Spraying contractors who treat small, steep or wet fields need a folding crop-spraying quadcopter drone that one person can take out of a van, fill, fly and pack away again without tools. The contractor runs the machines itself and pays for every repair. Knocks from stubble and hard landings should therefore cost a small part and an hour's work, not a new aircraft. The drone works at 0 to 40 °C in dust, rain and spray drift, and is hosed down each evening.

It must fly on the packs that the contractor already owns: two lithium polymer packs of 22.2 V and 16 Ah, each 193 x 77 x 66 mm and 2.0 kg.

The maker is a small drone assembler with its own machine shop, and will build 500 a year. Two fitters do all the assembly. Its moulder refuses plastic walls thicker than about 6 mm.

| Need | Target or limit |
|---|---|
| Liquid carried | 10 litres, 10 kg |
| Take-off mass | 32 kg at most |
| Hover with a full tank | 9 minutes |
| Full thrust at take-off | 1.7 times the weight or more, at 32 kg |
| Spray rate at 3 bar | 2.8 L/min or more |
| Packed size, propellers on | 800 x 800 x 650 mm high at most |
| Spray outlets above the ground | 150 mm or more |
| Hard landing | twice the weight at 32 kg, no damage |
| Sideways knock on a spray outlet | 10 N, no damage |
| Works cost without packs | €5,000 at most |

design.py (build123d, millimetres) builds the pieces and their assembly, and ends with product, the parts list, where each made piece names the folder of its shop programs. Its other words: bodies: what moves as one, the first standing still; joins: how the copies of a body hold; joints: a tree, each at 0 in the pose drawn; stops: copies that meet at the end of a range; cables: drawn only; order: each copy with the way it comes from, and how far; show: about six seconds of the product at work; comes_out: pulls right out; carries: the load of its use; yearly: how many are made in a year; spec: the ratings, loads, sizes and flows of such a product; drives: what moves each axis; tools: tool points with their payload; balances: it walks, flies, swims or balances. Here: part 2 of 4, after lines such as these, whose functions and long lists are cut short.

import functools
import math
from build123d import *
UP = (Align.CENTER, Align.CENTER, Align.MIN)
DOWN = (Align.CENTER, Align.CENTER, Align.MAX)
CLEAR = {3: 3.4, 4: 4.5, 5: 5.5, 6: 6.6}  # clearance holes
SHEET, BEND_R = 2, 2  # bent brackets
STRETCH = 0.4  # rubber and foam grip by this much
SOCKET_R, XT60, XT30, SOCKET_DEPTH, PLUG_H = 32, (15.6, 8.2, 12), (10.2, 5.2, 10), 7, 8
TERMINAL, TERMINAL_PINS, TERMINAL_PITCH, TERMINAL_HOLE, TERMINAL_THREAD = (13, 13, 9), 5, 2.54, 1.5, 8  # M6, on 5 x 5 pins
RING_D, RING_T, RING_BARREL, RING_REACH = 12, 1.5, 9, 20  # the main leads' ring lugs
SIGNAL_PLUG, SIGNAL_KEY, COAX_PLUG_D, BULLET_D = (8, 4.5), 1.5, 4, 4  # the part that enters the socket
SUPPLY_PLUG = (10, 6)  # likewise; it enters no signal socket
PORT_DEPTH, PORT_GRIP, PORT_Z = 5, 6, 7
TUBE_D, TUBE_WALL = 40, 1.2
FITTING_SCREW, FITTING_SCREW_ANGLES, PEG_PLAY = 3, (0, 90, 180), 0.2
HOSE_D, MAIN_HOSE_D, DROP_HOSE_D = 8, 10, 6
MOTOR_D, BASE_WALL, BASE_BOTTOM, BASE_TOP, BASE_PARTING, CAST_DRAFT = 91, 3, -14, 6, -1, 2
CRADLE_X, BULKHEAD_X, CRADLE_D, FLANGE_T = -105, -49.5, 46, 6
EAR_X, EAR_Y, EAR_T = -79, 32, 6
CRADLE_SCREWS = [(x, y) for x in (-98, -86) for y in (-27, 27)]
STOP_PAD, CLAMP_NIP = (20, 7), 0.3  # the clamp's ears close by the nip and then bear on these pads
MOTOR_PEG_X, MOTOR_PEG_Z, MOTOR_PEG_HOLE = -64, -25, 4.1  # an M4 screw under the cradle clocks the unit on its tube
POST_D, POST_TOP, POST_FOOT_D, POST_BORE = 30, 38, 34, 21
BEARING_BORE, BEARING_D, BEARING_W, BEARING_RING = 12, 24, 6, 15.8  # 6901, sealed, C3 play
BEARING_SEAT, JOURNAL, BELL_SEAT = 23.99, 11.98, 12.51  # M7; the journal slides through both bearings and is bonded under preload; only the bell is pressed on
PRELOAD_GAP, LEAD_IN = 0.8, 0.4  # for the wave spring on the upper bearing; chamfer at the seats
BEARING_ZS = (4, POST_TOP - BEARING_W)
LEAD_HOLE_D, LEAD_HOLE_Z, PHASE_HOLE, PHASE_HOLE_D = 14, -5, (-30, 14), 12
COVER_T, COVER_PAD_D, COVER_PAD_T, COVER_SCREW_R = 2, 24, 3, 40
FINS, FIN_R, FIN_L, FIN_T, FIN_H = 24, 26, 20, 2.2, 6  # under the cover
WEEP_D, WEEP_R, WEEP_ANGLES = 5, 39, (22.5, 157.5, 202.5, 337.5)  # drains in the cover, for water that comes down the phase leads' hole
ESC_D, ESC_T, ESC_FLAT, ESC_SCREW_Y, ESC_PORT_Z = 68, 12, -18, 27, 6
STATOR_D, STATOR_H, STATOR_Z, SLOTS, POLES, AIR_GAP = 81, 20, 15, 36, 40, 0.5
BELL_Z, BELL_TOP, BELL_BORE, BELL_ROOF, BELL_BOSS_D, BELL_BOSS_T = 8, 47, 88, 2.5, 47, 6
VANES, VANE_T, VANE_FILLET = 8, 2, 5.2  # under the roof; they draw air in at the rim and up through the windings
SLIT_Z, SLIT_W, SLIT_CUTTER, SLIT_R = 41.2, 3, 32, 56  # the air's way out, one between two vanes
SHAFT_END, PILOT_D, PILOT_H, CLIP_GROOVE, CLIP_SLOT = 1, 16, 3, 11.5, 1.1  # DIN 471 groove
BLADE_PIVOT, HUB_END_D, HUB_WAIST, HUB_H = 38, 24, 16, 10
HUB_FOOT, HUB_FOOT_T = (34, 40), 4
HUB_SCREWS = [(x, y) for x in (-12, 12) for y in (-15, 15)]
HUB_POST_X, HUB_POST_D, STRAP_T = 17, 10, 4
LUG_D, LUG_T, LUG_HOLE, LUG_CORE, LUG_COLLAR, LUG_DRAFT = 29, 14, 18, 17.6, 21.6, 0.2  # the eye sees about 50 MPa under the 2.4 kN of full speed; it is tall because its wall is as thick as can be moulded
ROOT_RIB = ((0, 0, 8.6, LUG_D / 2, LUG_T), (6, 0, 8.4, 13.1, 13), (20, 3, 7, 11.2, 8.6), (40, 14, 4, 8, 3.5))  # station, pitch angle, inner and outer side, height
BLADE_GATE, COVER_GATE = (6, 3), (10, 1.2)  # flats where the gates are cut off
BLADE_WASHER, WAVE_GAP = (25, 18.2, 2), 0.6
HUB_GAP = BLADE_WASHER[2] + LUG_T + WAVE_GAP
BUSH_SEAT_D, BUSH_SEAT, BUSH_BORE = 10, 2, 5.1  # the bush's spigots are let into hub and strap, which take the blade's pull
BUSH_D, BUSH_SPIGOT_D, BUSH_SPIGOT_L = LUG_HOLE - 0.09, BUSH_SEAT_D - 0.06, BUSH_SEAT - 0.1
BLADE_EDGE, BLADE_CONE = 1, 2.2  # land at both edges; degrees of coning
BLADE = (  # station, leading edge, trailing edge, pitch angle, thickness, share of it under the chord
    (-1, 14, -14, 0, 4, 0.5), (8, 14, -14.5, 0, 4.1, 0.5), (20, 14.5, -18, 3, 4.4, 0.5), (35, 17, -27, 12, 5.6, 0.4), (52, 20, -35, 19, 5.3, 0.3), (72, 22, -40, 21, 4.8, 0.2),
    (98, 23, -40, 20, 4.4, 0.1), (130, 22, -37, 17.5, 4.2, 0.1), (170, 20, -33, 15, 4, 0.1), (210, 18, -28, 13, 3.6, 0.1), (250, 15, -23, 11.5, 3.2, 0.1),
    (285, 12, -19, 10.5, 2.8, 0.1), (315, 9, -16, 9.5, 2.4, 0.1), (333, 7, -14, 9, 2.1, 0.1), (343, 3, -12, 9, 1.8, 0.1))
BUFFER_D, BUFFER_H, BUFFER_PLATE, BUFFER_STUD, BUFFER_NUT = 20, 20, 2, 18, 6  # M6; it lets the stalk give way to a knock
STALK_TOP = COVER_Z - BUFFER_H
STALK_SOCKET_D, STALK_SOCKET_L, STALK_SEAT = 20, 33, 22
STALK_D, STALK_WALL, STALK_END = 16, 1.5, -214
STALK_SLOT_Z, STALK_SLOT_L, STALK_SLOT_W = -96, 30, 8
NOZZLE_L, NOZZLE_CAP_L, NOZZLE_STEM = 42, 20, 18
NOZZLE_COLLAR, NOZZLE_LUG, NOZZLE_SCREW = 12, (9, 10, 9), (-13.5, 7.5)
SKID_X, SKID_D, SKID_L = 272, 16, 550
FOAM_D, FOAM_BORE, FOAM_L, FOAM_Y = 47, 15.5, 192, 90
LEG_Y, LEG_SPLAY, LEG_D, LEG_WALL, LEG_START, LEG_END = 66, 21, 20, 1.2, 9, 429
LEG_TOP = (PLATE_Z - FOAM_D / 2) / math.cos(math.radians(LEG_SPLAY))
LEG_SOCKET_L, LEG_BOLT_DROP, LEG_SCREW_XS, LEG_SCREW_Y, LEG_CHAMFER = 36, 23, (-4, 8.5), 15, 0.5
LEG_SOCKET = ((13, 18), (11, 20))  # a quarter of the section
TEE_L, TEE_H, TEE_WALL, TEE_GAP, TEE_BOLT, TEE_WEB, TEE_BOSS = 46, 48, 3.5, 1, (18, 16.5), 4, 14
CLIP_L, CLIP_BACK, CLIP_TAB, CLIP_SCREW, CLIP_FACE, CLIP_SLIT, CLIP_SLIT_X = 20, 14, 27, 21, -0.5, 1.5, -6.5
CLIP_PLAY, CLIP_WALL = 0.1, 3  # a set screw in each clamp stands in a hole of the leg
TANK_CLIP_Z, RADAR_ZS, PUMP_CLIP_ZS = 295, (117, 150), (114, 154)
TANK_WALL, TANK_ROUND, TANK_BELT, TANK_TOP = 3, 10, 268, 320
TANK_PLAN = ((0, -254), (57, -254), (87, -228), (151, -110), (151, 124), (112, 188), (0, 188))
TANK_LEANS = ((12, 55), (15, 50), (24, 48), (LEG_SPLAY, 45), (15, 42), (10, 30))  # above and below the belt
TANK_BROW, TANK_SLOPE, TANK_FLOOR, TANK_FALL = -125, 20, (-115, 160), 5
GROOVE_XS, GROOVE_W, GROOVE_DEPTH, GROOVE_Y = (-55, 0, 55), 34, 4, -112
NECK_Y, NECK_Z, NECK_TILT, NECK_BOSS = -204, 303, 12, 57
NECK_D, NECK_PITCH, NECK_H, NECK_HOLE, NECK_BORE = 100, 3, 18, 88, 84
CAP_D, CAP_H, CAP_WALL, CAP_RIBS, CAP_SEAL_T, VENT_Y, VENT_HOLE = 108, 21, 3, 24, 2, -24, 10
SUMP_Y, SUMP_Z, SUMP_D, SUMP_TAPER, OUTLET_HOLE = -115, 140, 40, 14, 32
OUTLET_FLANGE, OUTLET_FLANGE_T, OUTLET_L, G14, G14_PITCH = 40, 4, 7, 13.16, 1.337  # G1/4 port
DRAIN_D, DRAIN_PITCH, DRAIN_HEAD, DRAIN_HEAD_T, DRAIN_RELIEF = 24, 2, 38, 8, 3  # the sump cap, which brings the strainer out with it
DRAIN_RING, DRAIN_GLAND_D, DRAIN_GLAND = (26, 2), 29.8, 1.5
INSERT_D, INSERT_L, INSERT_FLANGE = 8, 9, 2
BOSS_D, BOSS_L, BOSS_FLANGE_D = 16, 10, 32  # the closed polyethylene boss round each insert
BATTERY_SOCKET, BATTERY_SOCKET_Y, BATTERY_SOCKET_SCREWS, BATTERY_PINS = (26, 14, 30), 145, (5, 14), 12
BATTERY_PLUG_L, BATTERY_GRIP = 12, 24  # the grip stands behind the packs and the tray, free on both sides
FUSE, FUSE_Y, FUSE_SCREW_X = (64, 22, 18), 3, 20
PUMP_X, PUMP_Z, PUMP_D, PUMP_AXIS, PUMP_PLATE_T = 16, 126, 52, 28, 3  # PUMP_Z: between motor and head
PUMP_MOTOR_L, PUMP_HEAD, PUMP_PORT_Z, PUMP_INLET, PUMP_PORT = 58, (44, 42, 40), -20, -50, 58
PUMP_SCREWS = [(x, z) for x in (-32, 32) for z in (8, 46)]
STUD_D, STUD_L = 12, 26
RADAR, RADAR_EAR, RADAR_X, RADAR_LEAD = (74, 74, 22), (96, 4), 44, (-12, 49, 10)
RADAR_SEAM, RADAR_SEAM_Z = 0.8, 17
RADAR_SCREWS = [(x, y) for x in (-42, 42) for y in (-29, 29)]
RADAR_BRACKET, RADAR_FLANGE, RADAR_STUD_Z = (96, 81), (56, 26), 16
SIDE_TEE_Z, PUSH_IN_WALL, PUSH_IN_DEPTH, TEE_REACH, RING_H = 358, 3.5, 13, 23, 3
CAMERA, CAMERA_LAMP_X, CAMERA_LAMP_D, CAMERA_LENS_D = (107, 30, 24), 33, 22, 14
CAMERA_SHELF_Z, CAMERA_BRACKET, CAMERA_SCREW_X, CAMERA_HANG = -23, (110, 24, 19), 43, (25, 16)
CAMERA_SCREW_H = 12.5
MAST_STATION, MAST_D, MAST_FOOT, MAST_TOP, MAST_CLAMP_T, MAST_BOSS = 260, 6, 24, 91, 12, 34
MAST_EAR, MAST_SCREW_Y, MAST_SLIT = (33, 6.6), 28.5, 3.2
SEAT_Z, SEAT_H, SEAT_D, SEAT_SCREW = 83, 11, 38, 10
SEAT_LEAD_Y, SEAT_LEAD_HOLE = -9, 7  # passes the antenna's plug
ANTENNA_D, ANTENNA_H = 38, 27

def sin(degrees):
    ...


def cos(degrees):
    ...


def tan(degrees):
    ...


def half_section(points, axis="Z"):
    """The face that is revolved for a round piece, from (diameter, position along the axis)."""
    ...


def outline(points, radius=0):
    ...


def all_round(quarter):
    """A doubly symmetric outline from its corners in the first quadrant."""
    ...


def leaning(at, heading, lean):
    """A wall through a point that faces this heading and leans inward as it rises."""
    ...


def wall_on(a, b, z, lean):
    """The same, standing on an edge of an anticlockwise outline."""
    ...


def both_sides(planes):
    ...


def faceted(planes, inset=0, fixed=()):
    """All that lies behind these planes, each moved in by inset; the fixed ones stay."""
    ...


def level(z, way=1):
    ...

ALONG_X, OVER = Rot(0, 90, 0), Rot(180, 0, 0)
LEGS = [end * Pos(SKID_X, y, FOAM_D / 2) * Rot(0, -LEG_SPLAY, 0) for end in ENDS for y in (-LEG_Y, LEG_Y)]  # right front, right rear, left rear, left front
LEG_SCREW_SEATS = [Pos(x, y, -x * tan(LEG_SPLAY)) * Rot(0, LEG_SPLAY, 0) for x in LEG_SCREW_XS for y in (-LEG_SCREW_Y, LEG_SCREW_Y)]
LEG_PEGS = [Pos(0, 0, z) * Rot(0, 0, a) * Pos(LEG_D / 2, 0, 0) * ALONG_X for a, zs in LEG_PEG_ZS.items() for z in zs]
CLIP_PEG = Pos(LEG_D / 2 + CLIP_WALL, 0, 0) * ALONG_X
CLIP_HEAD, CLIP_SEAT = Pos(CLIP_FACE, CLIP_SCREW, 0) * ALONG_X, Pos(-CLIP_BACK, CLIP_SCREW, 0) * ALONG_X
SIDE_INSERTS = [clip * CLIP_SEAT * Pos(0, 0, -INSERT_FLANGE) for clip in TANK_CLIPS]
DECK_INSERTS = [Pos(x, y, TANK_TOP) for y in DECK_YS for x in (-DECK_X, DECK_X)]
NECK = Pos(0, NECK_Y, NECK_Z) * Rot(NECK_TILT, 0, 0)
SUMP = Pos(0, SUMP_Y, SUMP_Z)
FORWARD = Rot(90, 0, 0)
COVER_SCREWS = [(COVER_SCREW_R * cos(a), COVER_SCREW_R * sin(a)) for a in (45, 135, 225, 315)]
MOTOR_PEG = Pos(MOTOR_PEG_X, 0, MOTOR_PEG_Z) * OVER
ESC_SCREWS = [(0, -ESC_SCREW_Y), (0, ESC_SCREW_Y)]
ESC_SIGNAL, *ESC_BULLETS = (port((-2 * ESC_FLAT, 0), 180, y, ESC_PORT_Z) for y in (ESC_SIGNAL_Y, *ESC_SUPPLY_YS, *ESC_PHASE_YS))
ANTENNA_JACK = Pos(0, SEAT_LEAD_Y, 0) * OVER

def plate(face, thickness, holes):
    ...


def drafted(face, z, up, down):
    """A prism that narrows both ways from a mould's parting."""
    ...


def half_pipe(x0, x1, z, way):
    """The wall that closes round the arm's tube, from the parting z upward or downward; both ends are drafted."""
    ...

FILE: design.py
def make_motor_base(machined=True):
    deck, slope = BASE_TOP - BASE_WALL, 2 * tan(CAST_DRAFT)
    drum = half_section([(0, BASE_BOTTOM), (MOTOR_D + slope * (BASE_BOTTOM - BASE_PARTING), BASE_BOTTOM), (MOTOR_D, BASE_PARTING), (MOTOR_D - slope * (BASE_TOP - BASE_PARTING), BASE_TOP), (0, BASE_TOP)])
    room = half_section([(0, BASE_BOTTOM), (MOTOR_D - 2 * BASE_WALL - 0.4, BASE_BOTTOM), (MOTOR_D - 2 * BASE_WALL - 1.6, deck - 1), (MOTOR_D - 2 * BASE_WALL - 3.6, deck), (0, deck)])
    seat = [(POST_D, STATOR_Z), (POST_D, POST_TOP - 0.5), (POST_D - 1, POST_TOP)] if machined else [(POST_D + 1.8, STATOR_Z), (POST_D + 0.6, POST_TOP)]
    post = half_section([(0, BASE_TOP), (POST_FOOT_D + 0.6, BASE_TOP), (POST_FOOT_D, STATOR_Z), *seat, (0, POST_TOP)])
    low, high = BEARING_ZS[0] + BEARING_W, BEARING_ZS[1]
    mouth, floor = (BEARING_SEAT, BEARING_SEAT) if machined else (BEARING_D - 0.6, BEARING_D - 1)
    rim = [(mouth, POST_TOP - LEAD_IN), (mouth + 2 * LEAD_IN, POST_TOP)] if machined else [(mouth, POST_TOP)]
    lead_in = [(BEARING_SEAT + 2 * LEAD_IN, deck), (mouth, deck + LEAD_IN + (BEARING_SEAT - mouth) / 2)]
    bore = half_section([(0, deck), *lead_in, (floor, low), (POST_BORE - 0.6, low), (POST_BORE + 0.6, high), (floor, high), *rim, (0, POST_TOP)])
    (x0, y), (x1, _) = CRADLE_SCREWS[1::2]
    pads = [drafted(Pos((x0 + x1) / 2, way * y) * RectangleRounded(*STOP_PAD, 2), BASE_PARTING, -2 * BASE_PARTING - CLAMP_NIP, 0) for way in (1, -1)]
    side = [(CRADLE_X, EAR_Y), (EAR_X, EAR_Y), (-66, EAR_Y - 4), (-48, EAR_Y - 2), (-24, EAR_Y + 5)]
    flange = drafted(outline([*side, *((x, -y) for x, y in side[::-1])], 3), BASE_PARTING, 0, FLANGE_T)
    neck = drafted(outline([(BULKHEAD_X + 1, -19), (-36, -19), (-36, 19), (BULKHEAD_X + 1, 19)]), BASE_PARTING, BASE_TOP - BASE_PARTING, BASE_PARTING - BASE_BOTTOM)
    cradle = half_pipe(CRADLE_X, BULKHEAD_X + 3.5, BASE_PARTING, -1)
    with BuildPart() as bed:
        with BuildSketch(Plane.YZ.offset(CRADLE_X - 1)):
            Circle(TUBE_D / 2)
        extrude(amount=BULKHEAD_X - CRADLE_X + 3)
        split(bisect_by=leaning((BULKHEAD_X, 0, BASE_PARTING), 0, -CAST_DRAFT), keep=Keep.BOTTOM)
    with BuildPart() as bulkhead:  # shuts the tube's end
        with BuildSketch(Plane.YZ.offset(BULKHEAD_X)):
            with Locations((0, BASE_PARTING)):
                Circle(CRADLE_D / 2 - 0.1)
        extrude(amount=3.5)
        for plane in (level(BASE_PARTING, -1), leaning((BULKHEAD_X, 0, BASE_PARTING), 180, CAST_DRAFT), leaning((BULKHEAD_X + 3.5, 0, BASE_PARTING), 0, CAST_DRAFT)):
            split(bisect_by=plane, keep=Keep.BOTTOM)
    with BuildPart() as base:
        revolve(drum)
        add([flange, neck, cradle, bulkhead.part, *pads])
        with Locations((MOTOR_PEG_X, 0, MOTOR_PEG_Z)):
            Cone(4.5, 4.8, 6, align=UP)
        add(bed.part, mode=Mode.SUBTRACT)
        revolve(room, mode=Mode.SUBTRACT)
        with Locations([(x, y, BASE_BOTTOM) for x, y in COVER_SCREWS]):
            Cone(3.8, 4.4, deck - BASE_BOTTOM, align=UP)
        revolve(post)
        revolve(bore, mode=Mode.SUBTRACT)
        with Locations((*PHASE_HOLE, deck)):
            Cone(PHASE_HOLE_D / 2, PHASE_HOLE_D / 2 - 0.2, BASE_WALL, align=UP, mode=Mode.SUBTRACT)
        if machined:
            with Locations([(x, y, BASE_BOTTOM) for x, y in COVER_SCREWS]):
                Cylinder(3 / 2, 10, align=UP, mode=Mode.SUBTRACT)
            with Locations(CRADLE_SCREWS):
                Cylinder(3 / 2, 20, mode=Mode.SUBTRACT)
            with Locations(MOTOR_PEG):
                Cylinder(4 / 2, 8, align=DOWN, mode=Mode.SUBTRACT)
            with Locations(Pos(-MOTOR_D / 2, 0, LEAD_HOLE_Z) * ALONG_X):
                Cylinder(LEAD_HOLE_D / 2, 16, mode=Mode.SUBTRACT)
    return base.part


def make_motor_clamp():
    foot = -BASE_PARTING
    pipe = half_pipe(CRADLE_X, BULKHEAD_X - 0.5, foot, 1)
    ears = drafted(outline([(CRADLE_X, -EAR_Y), (EAR_X, -EAR_Y), (EAR_X, EAR_Y), (CRADLE_X, EAR_Y)], 5), foot, EAR_T, 0)
    with BuildPart() as clamp:
        add([pipe, ears])
        Cylinder(TUBE_D / 2, 300, rotation=(0, 90, 0), mode=Mode.SUBTRACT)
        with Locations([(x, y, foot) for x, y in CRADLE_SCREWS]):
            Cone(CLEAR[3] / 2 + 0.2, CLEAR[3] / 2, EAR_T, align=UP, mode=Mode.SUBTRACT)
    return clamp.part


def make_controller_cover():
    """The speed controller's heat sink, in the rotor's wash."""
    d = MOTOR_D - 1
    section = half_section([(CLEAR[6], 0), (d, 0), (d - 0.2, 0.6 - COVER_T), (d - 1.4, -COVER_T), (COVER_PAD_D + 2, -COVER_T), (COVER_PAD_D, -COVER_PAD_T), (CLEAR[6] + 0.3, -COVER_PAD_T)])
    angles = [a for a in range(0, 360, 360 // FINS) if a % 180 != 90]  # the controller's screws take the place of two
    with BuildPart() as cover:
        revolve(section)
        with Locations((d / 2 - 1, 0, 0)):
            Box(2, *COVER_GATE, align=DOWN)
        with BuildSketch(Plane.XY.offset(-COVER_T)):
            with Locations([Rot(0, 0, a) * Pos(FIN_R, 0) for a in angles]):
                SlotOverall(FIN_L, FIN_T)
        extrude(amount=-FIN_H, taper=3)
        with Locations(COVER_SCREWS + ESC_SCREWS):
            Cone(CLEAR[3] / 2 + 0.1, CLEAR[3] / 2, COVER_T, align=DOWN, mode=Mode.SUBTRACT)
        with Locations([(WEEP_R * cos(a), WEEP_R * sin(a)) for a in WEEP_ANGLES]):
            Cone(WEEP_D / 2 + 0.2, WEEP_D / 2, COVER_T, align=DOWN, mode=Mode.SUBTRACT)
        with BuildSketch():  # lugs that centre it in the base
            with PolarLocations(MOTOR_D / 2 - BASE_WALL - 1.6, 4):
                Rectangle(2, 10)
        extrude(amount=2, taper=4)
    return cover.part


BELL_OUTSIDE = [(MOTOR_D - 2, BELL_TOP), (MOTOR_D, BELL_TOP - 1), (MOTOR_D, BELL_Z)]
RING_TOP = STATOR_Z + STATOR_H + 1
BELL_STEP = BELL_BORE - 2
BELL_INSIDE = [(BELL_BORE + 0.8, BELL_Z), (BELL_BORE, BELL_Z + 0.4), (BELL_BORE, RING_TOP), (BELL_STEP, RING_TOP)]
BELL_FOOT, BELL_CEILING = POST_TOP + PRELOAD_GAP, BELL_TOP - BELL_BOSS_T
BELL_FACE = [(BELL_STEP, BELL_CEILING), (BEARING_RING, BELL_CEILING), (BEARING_RING, BELL_FOOT)]
BELL_HOLE = BELL_SEAT - 0.04


def vane_pockets():
    with BuildSketch() as pockets:
        Circle(BELL_STEP / 2)
        Circle(BELL_BOSS_D / 2, mode=Mode.SUBTRACT)
        with PolarLocations(BELL_STEP / 4 + 5, VANES):
            Rectangle(BELL_STEP / 2, VANE_T, mode=Mode.SUBTRACT)
        fillet(pockets.vertices(), VANE_FILLET)
    return pockets.sketch


def make_bell():
    section = half_section([(BELL_HOLE, BELL_TOP - LEAD_IN), (BELL_HOLE + 2 * LEAD_IN, BELL_TOP), *BELL_OUTSIDE, *BELL_INSIDE, *BELL_FACE, (BELL_HOLE, BELL_FOOT)])
    pockets = Pos(0, 0, BELL_CEILING) * vane_pockets()
    with BuildPart() as bell:
        revolve(section)
        extrude(pockets, BELL_BOSS_T - BELL_ROOF, dir=(0, 0, 1), mode=Mode.SUBTRACT)
        with Locations((0, 0, SLIT_Z)), PolarLocations(SLIT_R, VANES, 180 / VANES):
            Cylinder(SLIT_CUTTER / 2, SLIT_W, align=UP, mode=Mode.SUBTRACT)
        with Locations([(x, y, BELL_TOP) for x, y in HUB_SCREWS]):
            Hole(4 / 2, BELL_BOSS_T + 1)
    return bell.part


CLIP_TOP = BEARING_ZS[0]  # the wave spring and the thrust both draw the circlip up against the lower bearing
SHAFT_OUTSIDE = [(BEARING_BORE - 1, SHAFT_END - 1), (JOURNAL, SHAFT_END - 0.5), (JOURNAL, BELL_FOOT), (BELL_SEAT, BELL_FOOT + 1), (BELL_SEAT, BELL_TOP), (PILOT_D, BELL_TOP), (PILOT_D, BELL_TOP + PILOT_H)]


def make_rotor_shaft():
    section = half_section([(0, SHAFT_END - 1), *SHAFT_OUTSIDE, (0, BELL_TOP + PILOT_H)])
    groove = half_section([(CLIP_GROOVE, CLIP_TOP), (20, CLIP_TOP), (20, CLIP_TOP - CLIP_SLOT), (CLIP_GROOVE, CLIP_TOP - CLIP_SLOT)])
    with BuildPart() as shaft:
        revolve(section)
        revolve(groove, mode=Mode.SUBTRACT)
    return shaft.part


def hub_bar_face():
    with BuildSketch() as bar:
        Rectangle(2 * BLADE_PIVOT, HUB_WAIST)
        with Locations((-BLADE_PIVOT, 0), (0, 0), (BLADE_PIVOT, 0)):
            Circle(HUB_END_D / 2)
        fillet([v for v in bar.vertices() if abs(abs(v.Y) - HUB_WAIST / 2) < 0.01], 6)
    return bar.sketch


def hub_foot_face():
    bar = hub_bar_face()
    with BuildSketch() as foot:
        add(bar)
        RectangleRounded(*HUB_FOOT, 5)
        fillet([v for v in foot.vertices() if abs(abs(v.X) - HUB_FOOT[0] / 2) < 0.01 and abs(v.Y) < HUB_END_D / 2], 5.5)
    return foot.sketch


def make_hub():
    foot, bar = hub_foot_face(), hub_bar_face()
    with BuildPart() as hub:
        extrude(foot, HUB_FOOT_T)
        extrude(bar, HUB_H)
        with Locations((-HUB_POST_X, 0), (HUB_POST_X, 0)):
            Cylinder(HUB_POST_D / 2, HUB_H + HUB_GAP, align=UP)
            Hole(4 / 2)
        with Locations((-BLADE_PIVOT, 0, HUB_H), (BLADE_PIVOT, 0, HUB_H)):
            CounterBoreHole(5 / 2, BUSH_SEAT_D / 2, BUSH_SEAT)
        with Locations(HUB_SCREWS):
            Hole(CLEAR[4] / 2)
        Hole((PILOT_D + 0.1) / 2)
    return hub.part


STRAP_HOLES = {CLEAR[5]: [(-BLADE_PIVOT, 0), (BLADE_PIVOT, 0)], CLEAR[4]: [(-HUB_POST_X, 0), (HUB_POST_X, 0)], 12: [(0, 0)]}


def make_hub_strap():
    blank = plate(hub_bar_face(), STRAP_T, STRAP_HOLES)
    with BuildPart() as strap:
        add(blank)
        with Locations(STRAP_HOLES[CLEAR[5]]):
            Cylinder(BUSH_SEAT_D / 2, BUSH_SEAT, align=UP, mode=Mode.SUBTRACT)
    return strap.part


BUSH_END = [(BUSH_SPIGOT_D - 0.6, -BUSH_SPIGOT_L), (BUSH_SPIGOT_D, 0.3 - BUSH_SPIGOT_L), (BUSH_SPIGOT_D, 0), (BUSH_D - 0.6, 0), (BUSH_D, 0.3)]


def make_blade_bush():
    half = [(BUSH_BORE, -BUSH_SPIGOT_L), *BUSH_END]
    section = half_section([*half, *((d, HUB_GAP - z) for d, z in reversed(half))])
    with BuildPart() as bush:
        revolve(section)
    return bush.part


def make_wave_washer():
    return tube(HUB_END_D - 1, BLADE_WASHER[1], WAVE_GAP + 0.1)


def make_preload_spring():
    return tube(BEARING_RING, BEARING_BORE + 0.3, PRELOAD_GAP + 0.04)


def chord_point(row, y):
    """Where the chord of this station passes y."""
    x, angle = row[0], row[3]
    return Vector(x, y, y * tan(angle) + max(x - BLADE[2][0], 0) * tan(BLADE_CONE))


def aerofoil(row):
    _, nose, tail, _, thick, under = row
    crest, fullness = (1, 0.35) if under == 0.5 else (0.7, 0.8)  # the root is symmetric and full; further out it is thickest near the nose
    shares = (0, 0.04, 0.13, 0.28, 0.46, 0.64, 0.8, 0.92, 1)
    sides = [[chord_point(row, nose + (tail - nose) * u) + (0, 0, way * (BLADE_EDGE / 2 + part * (thick - BLADE_EDGE) * max(4 * u**crest * (1 - u**crest), 0) ** fullness)) for u in shares]
             for way, part in ((1, 1 - under), (-1, under))]
    top, bottom = (Edge.make_spline(side, parameters=list(range(9))) for side in sides)
    return Wire([top, Edge.make_line(sides[0][-1], sides[1][-1]), bottom, Edge.make_line(sides[1][0], sides[0][0])])


def rib_section(x, angle, inner, outer, height, side):
    top = [(inner + LUG_DRAFT, height / 2), (outer - LUG_DRAFT, height / 2)]
    corners = [(inner, 0), *top, (outer, 0), *((y, -z) for y, z in reversed(top))]
    return Wire.make_polygon([chord_point((x, 0, 0, angle), side * y) + (0, 0, z) for y, z in corners])


@functools.cache
def make_blade_ccw(reamed=True):
    """The eye is one unbroken loop round the bush; its two ends run out into the wing as ribs."""
    wing = Solid.make_loft([aerofoil(row) for row in BLADE])
    ribs = [Solid.make_loft([rib_section(*row, side) for row in ROOT_RIB], ruled=True) for side in (1, -1)]
    eye, collar = (half_section([(0, -LUG_T / 2), (d - 2 * LUG_DRAFT, -LUG_T / 2), (d, 0), (d - 2 * LUG_DRAFT, LUG_T / 2), (0, LUG_T / 2)]) for d in (LUG_D, LUG_COLLAR))
    core = half_section([(0, -LUG_T / 2), (LUG_CORE + LUG_DRAFT, -LUG_T / 2), (LUG_CORE, 0), (LUG_CORE + LUG_DRAFT, LUG_T / 2), (0, LUG_T / 2)])
    with BuildPart() as blade:
        revolve(eye)
        split(bisect_by=Plane.YZ, keep=Keep.BOTTOM)
        revolve(collar)
        add(wing)
        add(ribs)
        with Locations((1 - LUG_D / 2, 0, 0)):
            Box(2, *BLADE_GATE)
        revolve(core, mode=Mode.SUBTRACT)
        if reamed:
            Hole(LUG_HOLE / 2)
    return blade.part


def make_blade_cw(reamed=True):
    with BuildPart() as blade:
        add(mirror(make_blade_ccw(reamed), Plane.XZ, mode=Mode.PRIVATE))
    return blade.part


def make_stator():  # bought wound
    with BuildPart() as stator:
        with BuildSketch():
            Circle(STATOR_D / 2)
            Circle(STATOR_D / 2 - 1.5, mode=Mode.SUBTRACT)
            with PolarLocations(STATOR_D / 2, SLOTS, 180 / SLOTS):
                Rectangle(5, 1.6, mode=Mode.SUBTRACT)
            Circle(27)
            Circle(POST_D / 2 + 0.025, mode=Mode.SUBTRACT)
        extrude(amount=STATOR_H)
        with Locations((0, 0, STATOR_H / 2)), PolarLocations(STATOR_D / 2 - 7.5, SLOTS):  # a coil on each tooth
            Box(13.4, 4.3, STATOR_H + 7)
    return stator.part


def make_magnet_ring():  # steel yoke with its magnets, sold with the stator
    with BuildPart() as ring:
        with BuildSketch():
            Circle(BELL_BORE / 2 - 0.025)
            Circle(STATOR_D / 2 + AIR_GAP, mode=Mode.SUBTRACT)
            with PolarLocations(STATOR_D / 2 + AIR_GAP, POLES):
                Rectangle(3.4, 1.2, mode=Mode.SUBTRACT)
        extrude(amount=STATOR_H + 2)
    return ring.part


def make_speed_controller():
    """Potted on its aluminium foot, which is screwed to the cover; all its leads plug in."""
    sockets = port_rooms([ESC_SIGNAL], ESC_BULLETS, BULLET_D)
    with BuildPart() as unit:
        Cylinder(ESC_D / 2, ESC_T, align=UP)
        split(bisect_by=leaning((ESC_FLAT, 0, 0), 180, 0), keep=Keep.BOTTOM)
        Hole(11)
        with Locations(ESC_SCREWS):
            Cylinder(3 / 2, 6, align=UP, mode=Mode.SUBTRACT)
        add(sockets, mode=Mode.SUBTRACT)
    return unit.part


def make_lead_bush():
    section = half_section([(11.4, 1), (LEAD_HOLE_D + 3, 1), (LEAD_HOLE_D + 3, 0), (LEAD_HOLE_D + STRETCH, 0), (LEAD_HOLE_D + STRETCH, -8.5), (11.4, -8.5)])
    with BuildPart() as bush:
        revolve(section)
    return bush.part


def make_circlip():  # DIN 471 12 x 1
    inner, across = CLIP_GROOVE / 2, 3.35
    with BuildPart() as ring:
        with BuildSketch():
            with Locations((0, 0.36)):
                Circle(inner + 1.44)
            with Locations((-across, -0.6 * inner), (across, -0.6 * inner)):
                Rectangle(3.4, inner + 3.3, align=(Align.CENTER, Align.MAX))
            Circle(inner + 3.3, mode=Mode.INTERSECT)
            Circle(inner, mode=Mode.SUBTRACT)
            Rectangle(3.3, 13, align=(Align.CENTER, Align.MAX), mode=Mode.SUBTRACT)
            with Locations((-across, -6.5), (across, -6.5)):
                Circle(0.85, mode=Mode.SUBTRACT)
        extrude(amount=1)
    return ring.part


# ---------------------------------------------------------------- nozzle stalk
def make_buffer_plate(stud):
    """A steel end of the bought rubber buffer; z = 0 is its outer face."""
    with BuildPart() as end:
        Cylinder(BUFFER_D / 2 - 0.3, BUFFER_PLATE, align=UP)
        if stud:
            Cylinder(6 / 2, BUFFER_STUD, align=DOWN)
        else:
            Cylinder(4.7, BUFFER_NUT + 1, align=UP)
            Cylinder(6 / 2, BUFFER_NUT, align=UP, mode=Mode.SUBTRACT)
    return end.part


def make_buffer_rubber():
    with BuildPart() as rubber:
        Cylinder(BUFFER_D / 2, BUFFER_H - 2 * BUFFER_PLATE, align=UP)
        with Locations((0, 0, BUFFER_H - 2 * BUFFER_PLATE)):
            Hole(4.7, BUFFER_NUT + 1 - BUFFER_PLATE)
    return rubber.part


def make_stalk_socket():
    section = half_section([(6, 0), (STALK_SOCKET_D - 1, 0), (STALK_SOCKET_D, -0.5), (STALK_SOCKET_D, 1 - STALK_SOCKET_L), (STALK_SOCKET_D - 1, -STALK_SOCKET_L),
                            (STALK_D + 0.1, -STALK_SOCKET_L), (STALK_D + 0.1, STALK_SEAT - STALK_SOCKET_L), (6, STALK_SEAT - STALK_SOCKET_L)])
    with BuildPart() as socket:
        revolve(section)
    return socket.part


STALK_START = STALK_TOP - STALK_SOCKET_L + STALK_SEAT


def make_stalk():
    with BuildPart() as stalk:
        with Locations((0, 0, STALK_END)):
            Cylinder(STALK_D / 2, STALK_START - STALK_END, align=UP)
            Hole(STALK_D / 2 - STALK_WALL)
        with BuildSketch(Plane.YZ):  # the hose goes in here
            with Locations((0, STALK_SLOT_Z)):
                SlotOverall(STALK_SLOT_L, STALK_SLOT_W, rotation=90)
        extrude(amount=-STALK_D, mode=Mode.SUBTRACT)
    return stalk.part


def make_nozzle_body():
    """Bought, with its filter, anti-drip valve, push-in port and slit collar; z = 0 at the stalk's end."""
    port = [(4, 6), (DROP_HOSE_D, 6), (DROP_HOSE_D, NOZZLE_STEM), (11, NOZZLE_STEM), (11, 0)]
    collar = [(STALK_D, 0), (STALK_D, NOZZLE_COLLAR), (21, NOZZLE_COLLAR), (21, -4), (16, -5)]
    stem = half_section([*port, *collar, (16, 10 - NOZZLE_L), (20, 9 - NOZZLE_L), (20, -NOZZLE_L), (16, -NOZZLE_L), (16, -NOZZLE_L - 10), (4, -NOZZLE_L - 10)])
    x, z = NOZZLE_SCREW
    valve = half_section([(0, 5), (18, 5), (18, 12), (29, 12), (29, 26), (19, 27), (18, 39), (0, 39)], "X")
    with BuildPart() as body:
        revolve(stem)
        add(Pos(0, 0, -20) * revolve(valve, Axis.X, mode=Mode.PRIVATE))
        with Locations(Pos(19, 0, -20) * ALONG_X), PolarLocations(14.5, 8):  # grips on the valve's nut
            Box(3.5, 3, 13)
        with Locations((x, 0, z)):
            Box(*NOZZLE_LUG)
            Box(14, 1.5, 2 * z - 2, mode=Mode.SUBTRACT)
        with Locations(Pos(x, 0, z) * FORWARD):
            Cylinder(CLEAR[3] / 2, NOZZLE_LUG[1], align=UP, mode=Mode.SUBTRACT)
            Cylinder(3 / 2, NOZZLE_LUG[1], align=DOWN, mode=Mode.SUBTRACT)
    return body.part


def make_nozzle_cap():
    section = half_section([(16, 0), (27, 0), (29, -10), (22, -NOZZLE_CAP_L), (9, -NOZZLE_CAP_L), (9, -12), (16, -12)])
    with BuildPart() as cap:
        revolve(section)
        with Locations((0, 0, -7)), PolarLocations(15.5, 2):  # wings
            Box(6, 3, 13)
    return cap.part


def make_nozzle_tip():
    section = half_section([(2, -10), (16, -10), (16, -12), (9, -12), (9, -NOZZLE_CAP_L - 3), (6, -NOZZLE_CAP_L - 6), (2, -NOZZLE_CAP_L - 6)])
    with BuildPart() as tip:
        revolve(section)
        with Locations((0, 0, -NOZZLE_CAP_L - 6)):  # the slit that makes the flat fan
            Box(10, 1.2, 4, mode=Mode.SUBTRACT)
    return tip.part


# ---------------------------------------------------------------- landing gear
def tube(d, bore, length):
    with BuildPart() as part:
        Cylinder(d / 2, length, align=UP)
        Hole(bore / 2)
    return part.part


def make_leg():
    with BuildPart() as leg:
        with Locations((0, 0, LEG_START)):
            Cylinder(LEG_D / 2, LEG_END - LEG_START, align=UP)
        chamfer(leg.edges().filter_by(GeomType.CIRCLE), LEG_CHAMFER)
        Cylinder(LEG_D / 2 - LEG_WALL, LEG_END, align=UP, mode=Mode.SUBTRACT)
        with Locations(Pos(0, 0, LEG_TOP - LEG_BOLT_DROP) * ALONG_X):
            Cylinder(CLEAR[4] / 2, 30, mode=Mode.SUBTRACT)
        with Locations(LEG_PEGS):
            Cylinder((3 + PEG_PLAY) / 2, 8, mode=Mode.SUBTRACT)
    return leg.part


def make_skid():
    with BuildPart() as skid:
        add(tube(SKID_D, SKID_D - 2 * LEG_WALL, SKID_L))
        with Locations([Pos(0, 0, SKID_L / 2 + y) * ALONG_X for y in (-LEG_Y, LEG_Y)]):
            Cylinder(CLEAR[3] / 2, 30, mode=Mode.SUBTRACT)
    return skid.part


def make_skid_foam():
    return tube(FOAM_D, FOAM_BORE, FOAM_L)


def make_leg_socket():
    section = outline(all_round(LEG_SOCKET))
    with BuildPart() as socket:
        extrude(Pos(0, 0, -LEG_SOCKET_L) * section, LEG_SOCKET_L + 10, dir=(0, 0, 1))
        split(bisect_by=Plane((0, 0, 0), z_dir=(sin(LEG_SPLAY), 0, cos(LEG_SPLAY))), keep=Keep.BOTTOM)
        Hole(LEG_D / 2 + 0.1)
        with Locations(Pos(0, 0, -LEG_BOLT_DROP) * ALONG_X):
            Cylinder(CLEAR[4] / 2, 30, mode=Mode.SUBTRACT)
        with Locations(LEG_SCREW_SEATS):
            Cylinder(5 / 2, 12, align=DOWN, mode=Mode.SUBTRACT)
    return socket.part


def make_tee_half():
    """X runs along the skid and y up the leg."""
    face, (x, y) = TEE_GAP / 2, TEE_BOLT
    web = drafted(outline([(-TEE_L / 2 + 0.5, 0), (TEE_L / 2 - 0.5, 0), (TEE_L / 2 - 0.5, y + 4), (11, y + 20), (-11, y + 20), (-TEE_L / 2 + 0.5, y + 4)], 3), face, TEE_WEB, 0)
    with BuildPart() as half:
        Cylinder(SKID_D / 2 + TEE_WALL, TEE_L, rotation=(0, 90, 0))
        Cylinder(LEG_D / 2 + TEE_WALL, TEE_H, rotation=(-90, 0, 0), align=UP)
        for plane in (level(face, -1), *both_sides([leaning((TEE_L / 2, 0, 0), 0, CAST_DRAFT)]), leaning((0, TEE_H, 0), 90, CAST_DRAFT), leaning((0, -SKID_D, 0), 270, 45)):
            split(bisect_by=plane, keep=Keep.BOTTOM)
        add(web)
        with Locations((0, 0, face)):
            Cone(4.4, 4, TEE_BOSS - face, align=UP)
        Cylinder(SKID_D / 2, 2 * TEE_L, rotation=(0, 90, 0), mode=Mode.SUBTRACT)
        with Locations((0, 4, 0)):
            Cylinder(LEG_D / 2, TEE_H, rotation=(-90, 0, 0), align=UP, mode=Mode.SUBTRACT)
        with Locations((-x, y, face), (x, y, face)):
            Cone(CLEAR[3] / 2 + 0.1, CLEAR[3] / 2, TEE_WEB, align=UP, mode=Mode.SUBTRACT)
        Cone(CLEAR[3] / 2 + 0.2, CLEAR[3] / 2, TEE_BOSS, align=UP, mode=Mode.SUBTRACT)
    return half.part


def leg_clamp_face():
    with BuildSketch() as section:
        Circle(LEG_D / 2 + CLIP_WALL)
        with Locations((-CLIP_BACK, -6)):
            Rectangle(CLIP_BACK + CLIP_FACE, CLIP_TAB + 6, align=(Align.MIN, Align.MIN))
        Circle((LEG_D + CLIP_PLAY) / 2, mode=Mode.SUBTRACT)
    return section.sketch


def make_leg_clamp():
    section = leg_clamp_face()
    with BuildPart() as clamp:
        extrude(section, CLIP_L / 2, both=True)
        with Locations((CLIP_SLIT_X, 0, 0)):
            Box(CLIP_SLIT, 40, 40, align=(Align.MIN, Align.MIN, Align.CENTER), mode=Mode.SUBTRACT)
        with Locations(CLIP_HEAD):
            Cylinder(CLEAR[5] / 2, 20, align=DOWN, mode=Mode.SUBTRACT)
        with Locations(CLIP_PEG):
            Cylinder(3 / 2, 2 * CLIP_WALL, align=DOWN, mode=Mode.SUBTRACT)
    return clamp.part


# ---------------------------------------------------------------- tank
@functools.cache
def tank_form(inset=0):
    """The tank as a solid; with an inset, the room in it."""
    flank = Plane(LEGS[0] * Pos(-CLIP_BACK - INSERT_FLANGE - TANK_ROUND, 0, 0) * ALONG_X)  # parallel to the legs, behind their clamps
    belt_x = flank.intersect(Axis((0, 0, TANK_BELT), (1, 0, 0))).X
    plan = [(belt_x if x == TANK_PLAN[3][0] else x, y) for x, y in TANK_PLAN]
    walls = [wall_on(a, b, TANK_BELT, lean) for a, b, (over, under) in zip(plan, plan[1:], TANK_LEANS) for lean in (over, -under)]
    decks = [level(TANK_TOP), leaning((0, TANK_BROW, TANK_TOP), 270, 90 - TANK_SLOPE), leaning((0, *TANK_FLOOR), 90, TANK_FALL - 90)]
    core = faceted(decks, TANK_ROUND, both_sides(walls))
    edge = 5  # the radius on the filler's boss
    boss_plan = [(0, -NECK_BOSS), (30, -NECK_BOSS), (NECK_BOSS, -30), (NECK_BOSS, 62), (0, 62)]
    boss = NECK * faceted([level(0), level(-30, -1), *both_sides([wall_on(a, b, 0, lean) for a, b, lean in zip(boss_plan, boss_plan[1:], (NECK_TILT + 4, NECK_TILT, 4, 30))])], edge)
    spread, shift = 2 * tan(SUMP_TAPER), 2 * inset / cos(SUMP_TAPER)
    sump = half_section([(0, inset), (SUMP_D + spread * inset - shift, inset), (SUMP_D + spread * 60 - shift, 60), (0, 60)])
    groove = faceted([level(TANK_TOP - GROOVE_DEPTH, -1), leaning((0, GROOVE_Y, TANK_TOP), 270, -60), *both_sides([leaning((GROOVE_W / 2, 0, TANK_TOP), 0, -60)])], -inset, [level(TANK_TOP + 1)])
    with BuildPart() as form:
        add(offset(core, TANK_ROUND - inset, kind=Kind.ARC, mode=Mode.PRIVATE))
        add(offset(boss, edge - inset, kind=Kind.ARC, mode=Mode.PRIVATE))
        add(SUMP * revolve(sump, mode=Mode.PRIVATE))
        with Locations([(x, 0) for x in GROOVE_XS]):
            add(groove, mode=Mode.SUBTRACT)
    return form.part

def make_tank():
    with BuildPart() as tank:
        add(tank_form())
        add(tank_form(TANK_WALL), mode=Mode.SUBTRACT)
        for places, d in (([NECK], NECK_HOLE), ([SUMP], OUTLET_HOLE), (SIDE_INSERTS + DECK_INSERTS, BOSS_D)):
            with Locations(places):
                Cylinder(d / 2, 4 * TANK_WALL, mode=Mode.SUBTRACT)
    return tank.part


NECK_RELIEF, NECK_ROOT = 4, 95.6
NECK_OUTSIDE = [(NECK_D - 4, NECK_H), (NECK_D, NECK_H - 2), (NECK_D, NECK_RELIEF), (NECK_ROOT, NECK_RELIEF), (NECK_ROOT, 0), (NECK_HOLE, 0), (NECK_HOLE, -TANK_WALL)]


def make_filler_neck():  # spin-welded in the tank
    section = half_section([(NECK_BORE, NECK_H), *NECK_OUTSIDE, (NECK_BORE, -TANK_WALL)])
    with BuildPart() as neck:
        revolve(section)
    return neck.part


CAP_SKIRT, CAP_RELIEF, CAP_RELIEF_D = CAP_H - CAP_WALL, 6, NECK_D + 0.6
CAP_SEAT, SEAL_SHEET = 96.8, 3  # the seat grips the closed-cell seal, which the neck squeezes to CAP_SEAL_T


def make_filler_cap(threaded=True):
    inside = [(CAP_SEAT, 0), (CAP_SEAT, -CAP_SEAL_T), (CAP_RELIEF_D, -CAP_SEAL_T), (CAP_RELIEF_D, -CAP_RELIEF), (NECK_D, -CAP_RELIEF), (NECK_D, -CAP_SKIRT)] if threaded else [(CAP_SEAT, 0), (CAP_SEAT, -CAP_SEAL_T), (CAP_SEAT + 0.4, -CAP_SKIRT)]
    section = half_section([(0, 0), *inside, (CAP_D - 2.4, -CAP_SKIRT), (CAP_D - 3.2, CAP_WALL - 2), (CAP_D - 7, CAP_WALL), (0, CAP_WALL)])
    with BuildPart() as cap:
        revolve(section)
        with Locations((0, 0, -CAP_SKIRT)), PolarLocations(CAP_D / 2 - 1.2, CAP_RIBS):  # grips
            Cone(2.7, 1.9, CAP_SKIRT, align=UP)
        with Locations((0, VENT_Y)):
            Cylinder(VENT_HOLE / 2, 2 * CAP_WALL, mode=Mode.SUBTRACT)
    return cap.part


def make_cap_seal():
    return tube(CAP_SEAT + STRETCH, NECK_BORE - 2, SEAL_SHEET)


def make_vent():
    """Bought breather valve, whose barb snaps through the cap; z = 0 on the cap's top."""
    stem = [(7, -8), (VENT_HOLE - 1, -8), (VENT_HOLE + 1, -CAP_WALL), (VENT_HOLE + STRETCH, -CAP_WALL), (VENT_HOLE + STRETCH, 0)]
    section = half_section([*stem, (23, 0), (22, 5), (18, 7), (0, 7), (0, 4), (7, 4)])
    with BuildPart() as vent:
        revolve(section)
        with Locations(Pos(4, 0, 4) * ALONG_X):
            Cylinder(3.5, 16, align=UP)
        with Locations(Pos(0, 0, 3) * ALONG_X):
            Cylinder(1, 22, align=UP, mode=Mode.SUBTRACT)
    return vent.part


OUTLET_OUTSIDE = [(OUTLET_HOLE, OUTLET_L), (OUTLET_HOLE, 0), (OUTLET_FLANGE, 0), (OUTLET_FLANGE, -OUTLET_FLANGE_T)]


def make_outlet():  # spin-welded in the sump
    gland = [(DRAIN_GLAND_D, -OUTLET_FLANGE_T), (DRAIN_GLAND_D, DRAIN_GLAND - OUTLET_FLANGE_T), (DRAIN_D, DRAIN_GLAND - OUTLET_FLANGE_T)]
    section = half_section([(DRAIN_D, OUTLET_L), *OUTLET_OUTSIDE, *gland])
    with BuildPart() as outlet:
        revolve(section)
    return outlet.part


DRAIN_L, DRAIN_NECK = OUTLET_FLANGE_T + OUTLET_L, DRAIN_D - 1.5 * DRAIN_PITCH
DRAIN_OUTSIDE = [(DRAIN_NECK, DRAIN_L), (DRAIN_D, DRAIN_L - 1.5), (DRAIN_D, DRAIN_RELIEF), (DRAIN_NECK, DRAIN_RELIEF), (DRAIN_NECK, 0), (DRAIN_HEAD, 0), (DRAIN_HEAD, -DRAIN_HEAD_T)]


def make_sump_cap():  # knurled; the strainer screws into its top and the elbow into its head
    section = half_section([(G14, DRAIN_L), *DRAIN_OUTSIDE, (G14, -DRAIN_HEAD_T)])
    with BuildPart() as cap:
        revolve(section)
    return cap.part


def make_strainer():  # bought mesh thimble
    section = half_section([(G14 - 4, -7), (G14, -7), (G14, 0), (18, 0), (18, 24), (0, 24), (0, 23), (16, 23), (16, 1), (G14 - 4, 1)])
    with BuildPart() as strainer:
        revolve(section)
        with Locations((0, 0, 12)), PolarLocations(8.5, 12):
            Box(3, 1, 18, mode=Mode.SUBTRACT)
    return strainer.part


INSERT_OUTSIDE = [(INSERT_D, INSERT_FLANGE), (INSERT_D, INSERT_FLANGE - INSERT_L + 2), (INSERT_D + 2, INSERT_FLANGE - INSERT_L + 2), (INSERT_D + 2, INSERT_FLANGE - INSERT_L)]


def make_tank_insert():  # its foot anchors it in the boss
    section = half_section([(5, INSERT_FLANGE), *INSERT_OUTSIDE, (5, INSERT_FLANGE - INSERT_L)])
    with BuildPart() as insert:
        revolve(section)
    return insert.part


def make_insert_boss():
    pocket = [*INSERT_OUTSIDE, (0, INSERT_FLANGE - INSERT_L)]
    section = half_section([(0, -BOSS_L), (BOSS_D - 2, -BOSS_L), (BOSS_D, 1 - BOSS_L), (BOSS_D, 0), (BOSS_FLANGE_D, 0), (BOSS_FLANGE_D - 4, INSERT_FLANGE), *pocket])
    with BuildPart() as boss:
        revolve(section)
    return boss.part


# ---------------------------------------------------------------- pump, radars, camera, antennas
PUMP_PLATE_HOLES = {CLEAR[4]: PUMP_SCREWS, CLEAR[5]: [(-PUMP_X - CLIP_SCREW, z - PUMP_Z) for z in PUMP_CLIP_ZS]}


def make_pump_plate():
    left, low, high = -PUMP_X - CLIP_SCREW - 8, PUMP_CLIP_ZS[0] - PUMP_Z - 10, PUMP_SCREWS[1][1] + 8
    return plate(outline([(left, low), (20, low), (39, 0), (39, high), (-39, high), (left, high - 16)], 4), PUMP_PLATE_T, PUMP_PLATE_HOLES)


def make_pump_motor():
    """The pump's axis is z, its foot lies toward +y."""
    with BuildPart() as motor:
        Cylinder(PUMP_D / 2, PUMP_MOTOR_L, align=UP)
        fillet(motor.faces().sort_by(Axis.Z)[-1].edges(), 4)
        with Locations((0, PUMP_AXIS, 0)):
            Box(30, 12, PUMP_MOTOR_L - 6, align=(Align.CENTER, Align.MAX, Align.MIN))
        with BuildSketch(Plane.XZ.offset(-PUMP_AXIS)):
            with Locations([(0, z) for _, z in PUMP_SCREWS[:2]]):
                SlotOverall(76, 12)
            with Locations(PUMP_SCREWS):
                Circle(CLEAR[4] / 2, mode=Mode.SUBTRACT)
        extrude(amount=3)
        with Locations((0, 0, PUMP_MOTOR_L - 30)):  # room for the rotor
            Cylinder(21, 24, align=UP, mode=Mode.SUBTRACT)
        Cylinder(4.025, PUMP_MOTOR_L - 4, align=UP, mode=Mode.SUBTRACT)
    return motor.part


def make_pump_rotor():  # with the eccentric that works the diaphragm
    with BuildPart() as rotor:
        with Locations((0, 0, -2)):
            Cylinder(4, PUMP_MOTOR_L - 2.1, align=UP)
        with Locations((0, 0, PUMP_MOTOR_L - 29.8)):
            Cylinder(20, 23.6, align=UP)
        with Locations((1.5, 0, -1)):
            Cylinder(8, 7, align=DOWN)
    return rotor.part


PUMP_LID_SCREWS = [Pos(x, -PUMP_HEAD[1] / 2 - 5, z) * FORWARD for x in (-15, 15) for z in (-7, 7 - PUMP_HEAD[2])]


def make_pump_head():
    w, d, h = PUMP_HEAD
    with BuildPart() as head:
        with BuildSketch():
            RectangleRounded(w, d, 6)
        extrude(amount=-h)
        with Locations(PUMP_LID_SCREWS):  # screw bosses of the valve lid
            Cylinder(4.5, 5, align=DOWN)
            Cylinder(3 / 2, 10, align=DOWN, mode=Mode.SUBTRACT)
        with Locations((0, -d / 2, -h / 2)):
            Box(20, 8, 26)
        with Locations(Pos(0, 0, PUMP_PORT_Z) * ALONG_X):
            Cylinder(3, w, mode=Mode.SUBTRACT)
        Cylinder(11, 9, align=DOWN, mode=Mode.SUBTRACT)
    return head.part


def make_pump_inlet():  # push-in, for the 10 mm hose
    d, wall, floor = MAIN_HOSE_D + 2 * PUSH_IN_WALL, -PUMP_HEAD[0] / 2, PUMP_INLET + PUSH_IN_DEPTH
    section = half_section([(6, wall), (d, wall), (d, PUMP_INLET), (MAIN_HOSE_D, PUMP_INLET), (MAIN_HOSE_D, floor), (6, floor)], "X")
    with BuildPart() as inlet:
        revolve(section, Axis.X)
    return inlet.part


def make_pump_outlet():  # a 10 mm stem for the push-in tee
    wall = PUMP_HEAD[0] / 2
    section = half_section([(6, wall), (16, wall), (16, wall + 8), (MAIN_HOSE_D, wall + 8), (MAIN_HOSE_D, PUMP_PORT), (6, PUMP_PORT)], "X")
    with BuildPart() as outlet:
        revolve(section, Axis.X)
    return outlet.part


def make_radar_stud():
    section = half_section([(5, 0), (STUD_D - 1, 0), (STUD_D, -0.5), (STUD_D, -STUD_L), (5, -STUD_L)])
    with BuildPart() as stud:
        revolve(section)
    return stud.part


def angle_section(base, upright):
    """A bent bracket seen along x: its base lies on z = 0, its upright stands on y = 0."""
    with BuildSketch(Plane.YZ) as side:
        with BuildLine():
            Polyline((0, 0), (base, 0), (base, SHEET), (SHEET, SHEET), (SHEET, upright), (0, upright), close=True)
        make_face()
        for corner, radius in ((0, BEND_R + SHEET), (SHEET, BEND_R)):
            fillet([v for v in side.vertices() if abs(v.X - corner) + abs(v.Y - corner) < 0.01], radius)
    return side.sketch


def make_radar_bracket():
    side = angle_section(RADAR_BRACKET[1], RADAR_FLANGE[1])
    with BuildPart() as bracket:
        extrude(side, RADAR_FLANGE[0] / 2, both=True)
        with Locations((0, RADAR_X)):
            Box(RADAR_BRACKET[0], 2 * (RADAR_BRACKET[1] - RADAR_X) - 2, SHEET, align=UP)
            with Locations(RADAR_SCREWS):
                Hole(CLEAR[3] / 2)
        with Locations(Pos(0, 0, RADAR_STUD_Z) * FORWARD):
            Cylinder(CLEAR[5] / 2, 10, mode=Mode.SUBTRACT)
    return bracket.part


def make_radar():
    with BuildPart() as radar:
        with BuildSketch():
            RectangleRounded(*RADAR[:2], 5)
        extrude(amount=RADAR[2])
        fillet(radar.faces().sort_by(Axis.Z)[-1].edges(), 2.5)
        with BuildSketch(Plane.XY.offset(RADAR_SEAM_Z)):  # the seam of its cover
            Rectangle(*RADAR[:2])
            RectangleRounded(RADAR[0] - 2 * RADAR_SEAM, RADAR[1] - 2 * RADAR_SEAM, 5 - RADAR_SEAM, mode=Mode.SUBTRACT)
        extrude(amount=RADAR_SEAM, mode=Mode.SUBTRACT)
        with BuildSketch():
            RectangleRounded(RADAR_EAR[0], RADAR[1], 4)
            with Locations(RADAR_SCREWS):
                Circle(CLEAR[3] / 2, mode=Mode.SUBTRACT)
        extrude(amount=RADAR_EAR[1])
        with Locations(Pos(*RADAR_LEAD) * FORWARD):  # strain relief
            Cone(3, 6, RADAR_LEAD[1] - RADAR[1] / 2, align=UP)
    return radar.part


CAMERA_NOTCH = (26, 12, 5)  # middle, width and depth of the two notches in the upright


def make_camera_bracket():
    width, shelf, upright = CAMERA_BRACKET
    side = angle_section(shelf, upright)
    with BuildPart() as bracket:
        extrude(side, width / 2, both=True)
        with Locations([(x, 0, upright) for x in (-CAMERA_NOTCH[0], CAMERA_NOTCH[0])]):
            Box(CAMERA_NOTCH[1], 10, 2 * CAMERA_NOTCH[2], mode=Mode.SUBTRACT)
        with Locations([Pos(x, 0, CAMERA_SCREW_H) * FORWARD for x in (-CAMERA_SCREW_X, CAMERA_SCREW_X)]):
            Cylinder(CLEAR[3] / 2, 10, mode=Mode.SUBTRACT)
        with Locations([(x, CAMERA_HANG[1]) for x in (-CAMERA_HANG[0], CAMERA_HANG[0])]):
            Cylinder(CLEAR[3] / 2, 10, mode=Mode.SUBTRACT)
    return bracket.part


def make_camera():
    w, h, d = CAMERA
    with BuildPart() as camera:
        with BuildSketch():
            SlotOverall(w, h)
        extrude(amount=d)
        fillet(camera.faces().sort_by(Axis.Z)[-1].edges(), 2)
        for spots, size in (((-CAMERA_LAMP_X, CAMERA_LAMP_X), CAMERA_LAMP_D), ((0,), CAMERA_LENS_D)):
            with Locations([(x, 0, d) for x in spots]):
                Hole(size / 2, 3)
        with Locations([Pos(x, h / 2, CAMERA_HANG[1] - SHEET) * Rot(-90, 0, 0) for x in (-CAMERA_HANG[0], CAMERA_HANG[0])]):
            Cylinder(3 / 2, 8, align=DOWN, mode=Mode.SUBTRACT)
    return camera.part


def make_lens(d):
    with BuildPart() as lens:
        Cylinder(d / 2, 4, align=UP)
        fillet(lens.faces().sort_by(Axis.Z)[-1].edges(), 1)
    return lens.part


def mast_clamp_face():
    with BuildSketch() as flat:  # x across the arm, y upward
        Circle(TUBE_D / 2 + 3)
        Rectangle(MAST_CLAMP_T, MAST_BOSS, align=(Align.CENTER, Align.MIN))
        Rectangle(MAST_EAR[0], 2 * MAST_EAR[1], align=(Align.MIN, Align.CENTER))
        fillet([v for v in flat.vertices() if abs(math.hypot(v.X, v.Y) - TUBE_D / 2 - 3) < 0.01 and min(abs(v.X), abs(v.Y)) > 1], 3.5)
    return flat.sketch


def make_mast_clamp():
    face = mast_clamp_face()
    with BuildPart() as clamp:
        extrude(face, MAST_CLAMP_T / 2, both=True)
        Hole(TUBE_D / 2)
        Box(40, MAST_SLIT, 40, align=(Align.MIN, Align.CENTER, Align.CENTER), mode=Mode.SUBTRACT)
        with Locations(Pos(0, MAST_FOOT, 0) * Rot(-90, 0, 0)):
            Cylinder(MAST_D / 2 + 0.05, 20, align=UP, mode=Mode.SUBTRACT)
        with Locations(Pos(MAST_SCREW_Y, 0, 0) * Rot(-90, 0, 0)):
            Cylinder(CLEAR[3] / 2, 10, align=UP, mode=Mode.SUBTRACT)
            Cylinder(3 / 2, 10, align=DOWN, mode=Mode.SUBTRACT)
    return clamp.part


def make_mast():
    with BuildPart() as mast:
        Cylinder(MAST_D / 2, MAST_TOP - MAST_FOOT, align=UP)
    return mast.part


SEAT_OUTSIDE = [(SEAT_D - 9, 0), (SEAT_D, SEAT_H - 3), (SEAT_D, SEAT_H)]


def make_antenna_seat():
    section = half_section([(0, SEAT_H), (0, MAST_TOP - SEAT_Z), (MAST_D + 0.1, MAST_TOP - SEAT_Z), (MAST_D + 0.1, 0), *SEAT_OUTSIDE])
    with BuildPart() as seat:
        revolve(section)
        with Locations((-SEAT_SCREW, 0), (SEAT_SCREW, 0)):
            Hole(CLEAR[3] / 2)
        with Locations((0, SEAT_LEAD_Y)):
            Hole(SEAT_LEAD_HOLE / 2)
    return seat.part


def make_antenna():
    section = half_section([(0, 0), (ANTENNA_D + 3, 0), (ANTENNA_D + 3, 4), (ANTENNA_D, 6), (ANTENNA_D - 1, ANTENNA_H - 2), (ANTENNA_D - 5, ANTENNA_H), (0, ANTENNA_H)])
    with BuildPart() as antenna:
        revolve(section)
        with Locations((-SEAT_SCREW, 0), (SEAT_SCREW, 0)):
            Cylinder(3 / 2, 7, align=UP, mode=Mode.SUBTRACT)
        with Locations(ANTENNA_JACK):
            Cylinder(COAX_PLUG_D / 2, PORT_DEPTH, align=DOWN, mode=Mode.SUBTRACT)
    return antenna.part


def make_radio_whip():
    """Z points out of the shell's wall and x downward."""
    with BuildPart() as whip:
        Cylinder(5, 36, align=UP)
        Cylinder(3, 9, align=DOWN)
        with Locations(Pos(-7, 0, 31) * ALONG_X):
            Cone(5.6, 4, 112, align=UP)
    return whip.part


# ---------------------------------------------------------------- other bought units
def make_case(size, radius=4):
    """The closed case of a bought module, cell or plug."""
    with BuildPart() as case:
        with BuildSketch():
            RectangleRounded(*size[:2], radius)
        extrude(amount=size[2])
        chamfer(case.faces().sort_by(Axis.Z)[-1].edges(), min(radius / 3, 1.5))
    return case.part


def keyed_plug_face(size, grip=0):
    """One corner is cut off, as its key."""
    x, y = ((v + grip) / 2 for v in size)
    return outline([(-x, -y), (x, -y), (x, y - SIGNAL_KEY), (x - SIGNAL_KEY, y), (-x, y)])


def port_rooms(signal, round_ones=(), d=COAX_PLUG_D, size=SIGNAL_PLUG):
    """What the sockets at these places take out of a case."""
    keyed, bore = extrude(keyed_plug_face(size), PORT_DEPTH, dir=(0, 0, -1)), Cylinder(d / 2, PORT_DEPTH, align=DOWN)
    return [*(place * keyed for place in signal), *(place * bore for place in round_ones)]


def make_module(size, ports, coaxial=(), supply=()):
    case, sockets = make_case(size), port_rooms(ports.values(), coaxial) + port_rooms(supply, size=SUPPLY_PLUG)
    with BuildPart() as module:
        add(case)
        add(sockets, mode=Mode.SUBTRACT)
    return module.part


def keyed_plug(size):
    nose = keyed_plug_face(size, 0.04)
    with BuildPart() as plug:
        Box(size[0] + 0.6, size[1] + 0.6, PORT_GRIP, align=UP)
        extrude(nose, PORT_DEPTH - 0.2, dir=(0, 0, -1))
    return plug.part


def make_signal_plug():
    return keyed_plug(SIGNAL_PLUG)


def make_supply_plug():
    return keyed_plug(SUPPLY_PLUG)


def make_round_plug(d):
    with BuildPart() as plug:
        Cylinder(d / 2 + 0.7, PORT_GRIP, align=UP)
        Cylinder(d / 2 + 0.01, PORT_DEPTH - 0.2, align=DOWN)
    return plug.part


def make_main_terminal():
    with BuildPart() as terminal:
        Box(*TERMINAL, align=UP)
        with Locations((0, 0, TERMINAL[2])):
            Hole(6 / 2, TERMINAL_THREAD)
    return terminal.part


def make_ring_lug():
    """Its barrel points to +x."""
    with BuildPart() as lug:
        with BuildSketch():
            Circle(RING_D / 2)
            Rectangle(RING_REACH / 2, RING_BARREL - 2, align=(Align.MIN, Align.CENTER))
            Circle(CLEAR[6] / 2, mode=Mode.SUBTRACT)
        extrude(amount=RING_T)
        with Locations(Pos(RING_REACH, 0, RING_BARREL / 2 - 0.2) * ALONG_X):
            Cylinder(RING_BARREL / 2, RING_REACH - 8, align=DOWN)
            Hole(2.7, 9)
    return lug.part


def make_o_ring(bore, cord):
    with BuildPart() as ring:
        Torus((bore + cord) / 2, cord / 2)
    return ring.part


def make_socket(size, depth=SOCKET_DEPTH):
    with BuildPart() as socket:
        with BuildSketch():
            RectangleRounded(*size[:2], 2)
        extrude(amount=size[2])
        with BuildSketch(Plane.XY.offset(size[2])):
            RectangleRounded(size[0] - 1.6, size[1] - 1.6, 1.2)
        extrude(amount=-depth, mode=Mode.SUBTRACT)
    return socket.part


def make_plug(size, depth=SOCKET_DEPTH, grip=PLUG_H):
    with BuildPart() as plug:
        add(make_case((*size[:2], grip), 2))
        with BuildSketch():
            RectangleRounded(size[0] - 1.56, size[1] - 1.56, 1.22)
        extrude(amount=0.2 - depth)
    return plug.part


def make_battery_plug():
    body = make_plug(BATTERY_SOCKET, BATTERY_PLUG_L, BATTERY_GRIP)
    with BuildPart() as plug:
        add(body)
        with Locations([(way * BATTERY_SOCKET[0] / 2, 0, z) for way in (1, -1) for z in range(6, BATTERY_GRIP - 2, 5)]):  # finger ribs
            Box(2, BATTERY_SOCKET[1] - 6, 2)
    return plug.part


def make_battery_socket():
    """It lies on its +y side, where it has two threaded inserts."""
    with BuildPart() as socket:
        add(make_socket(BATTERY_SOCKET, BATTERY_PLUG_L))
        with Locations([Pos(0, BATTERY_SOCKET[1] / 2, z) * FORWARD for z in BATTERY_SOCKET_SCREWS]):
            Cylinder(3 / 2, 7, align=UP, mode=Mode.SUBTRACT)
    return socket.part


def make_fuse_holder():
    with BuildPart() as holder:
        add(make_case(FUSE, 3))
        with Locations((-FUSE_SCREW_X, 0), (FUSE_SCREW_X, 0)):
            Cylinder(3 / 2, 7, align=UP, mode=Mode.SUBTRACT)
    return holder.part
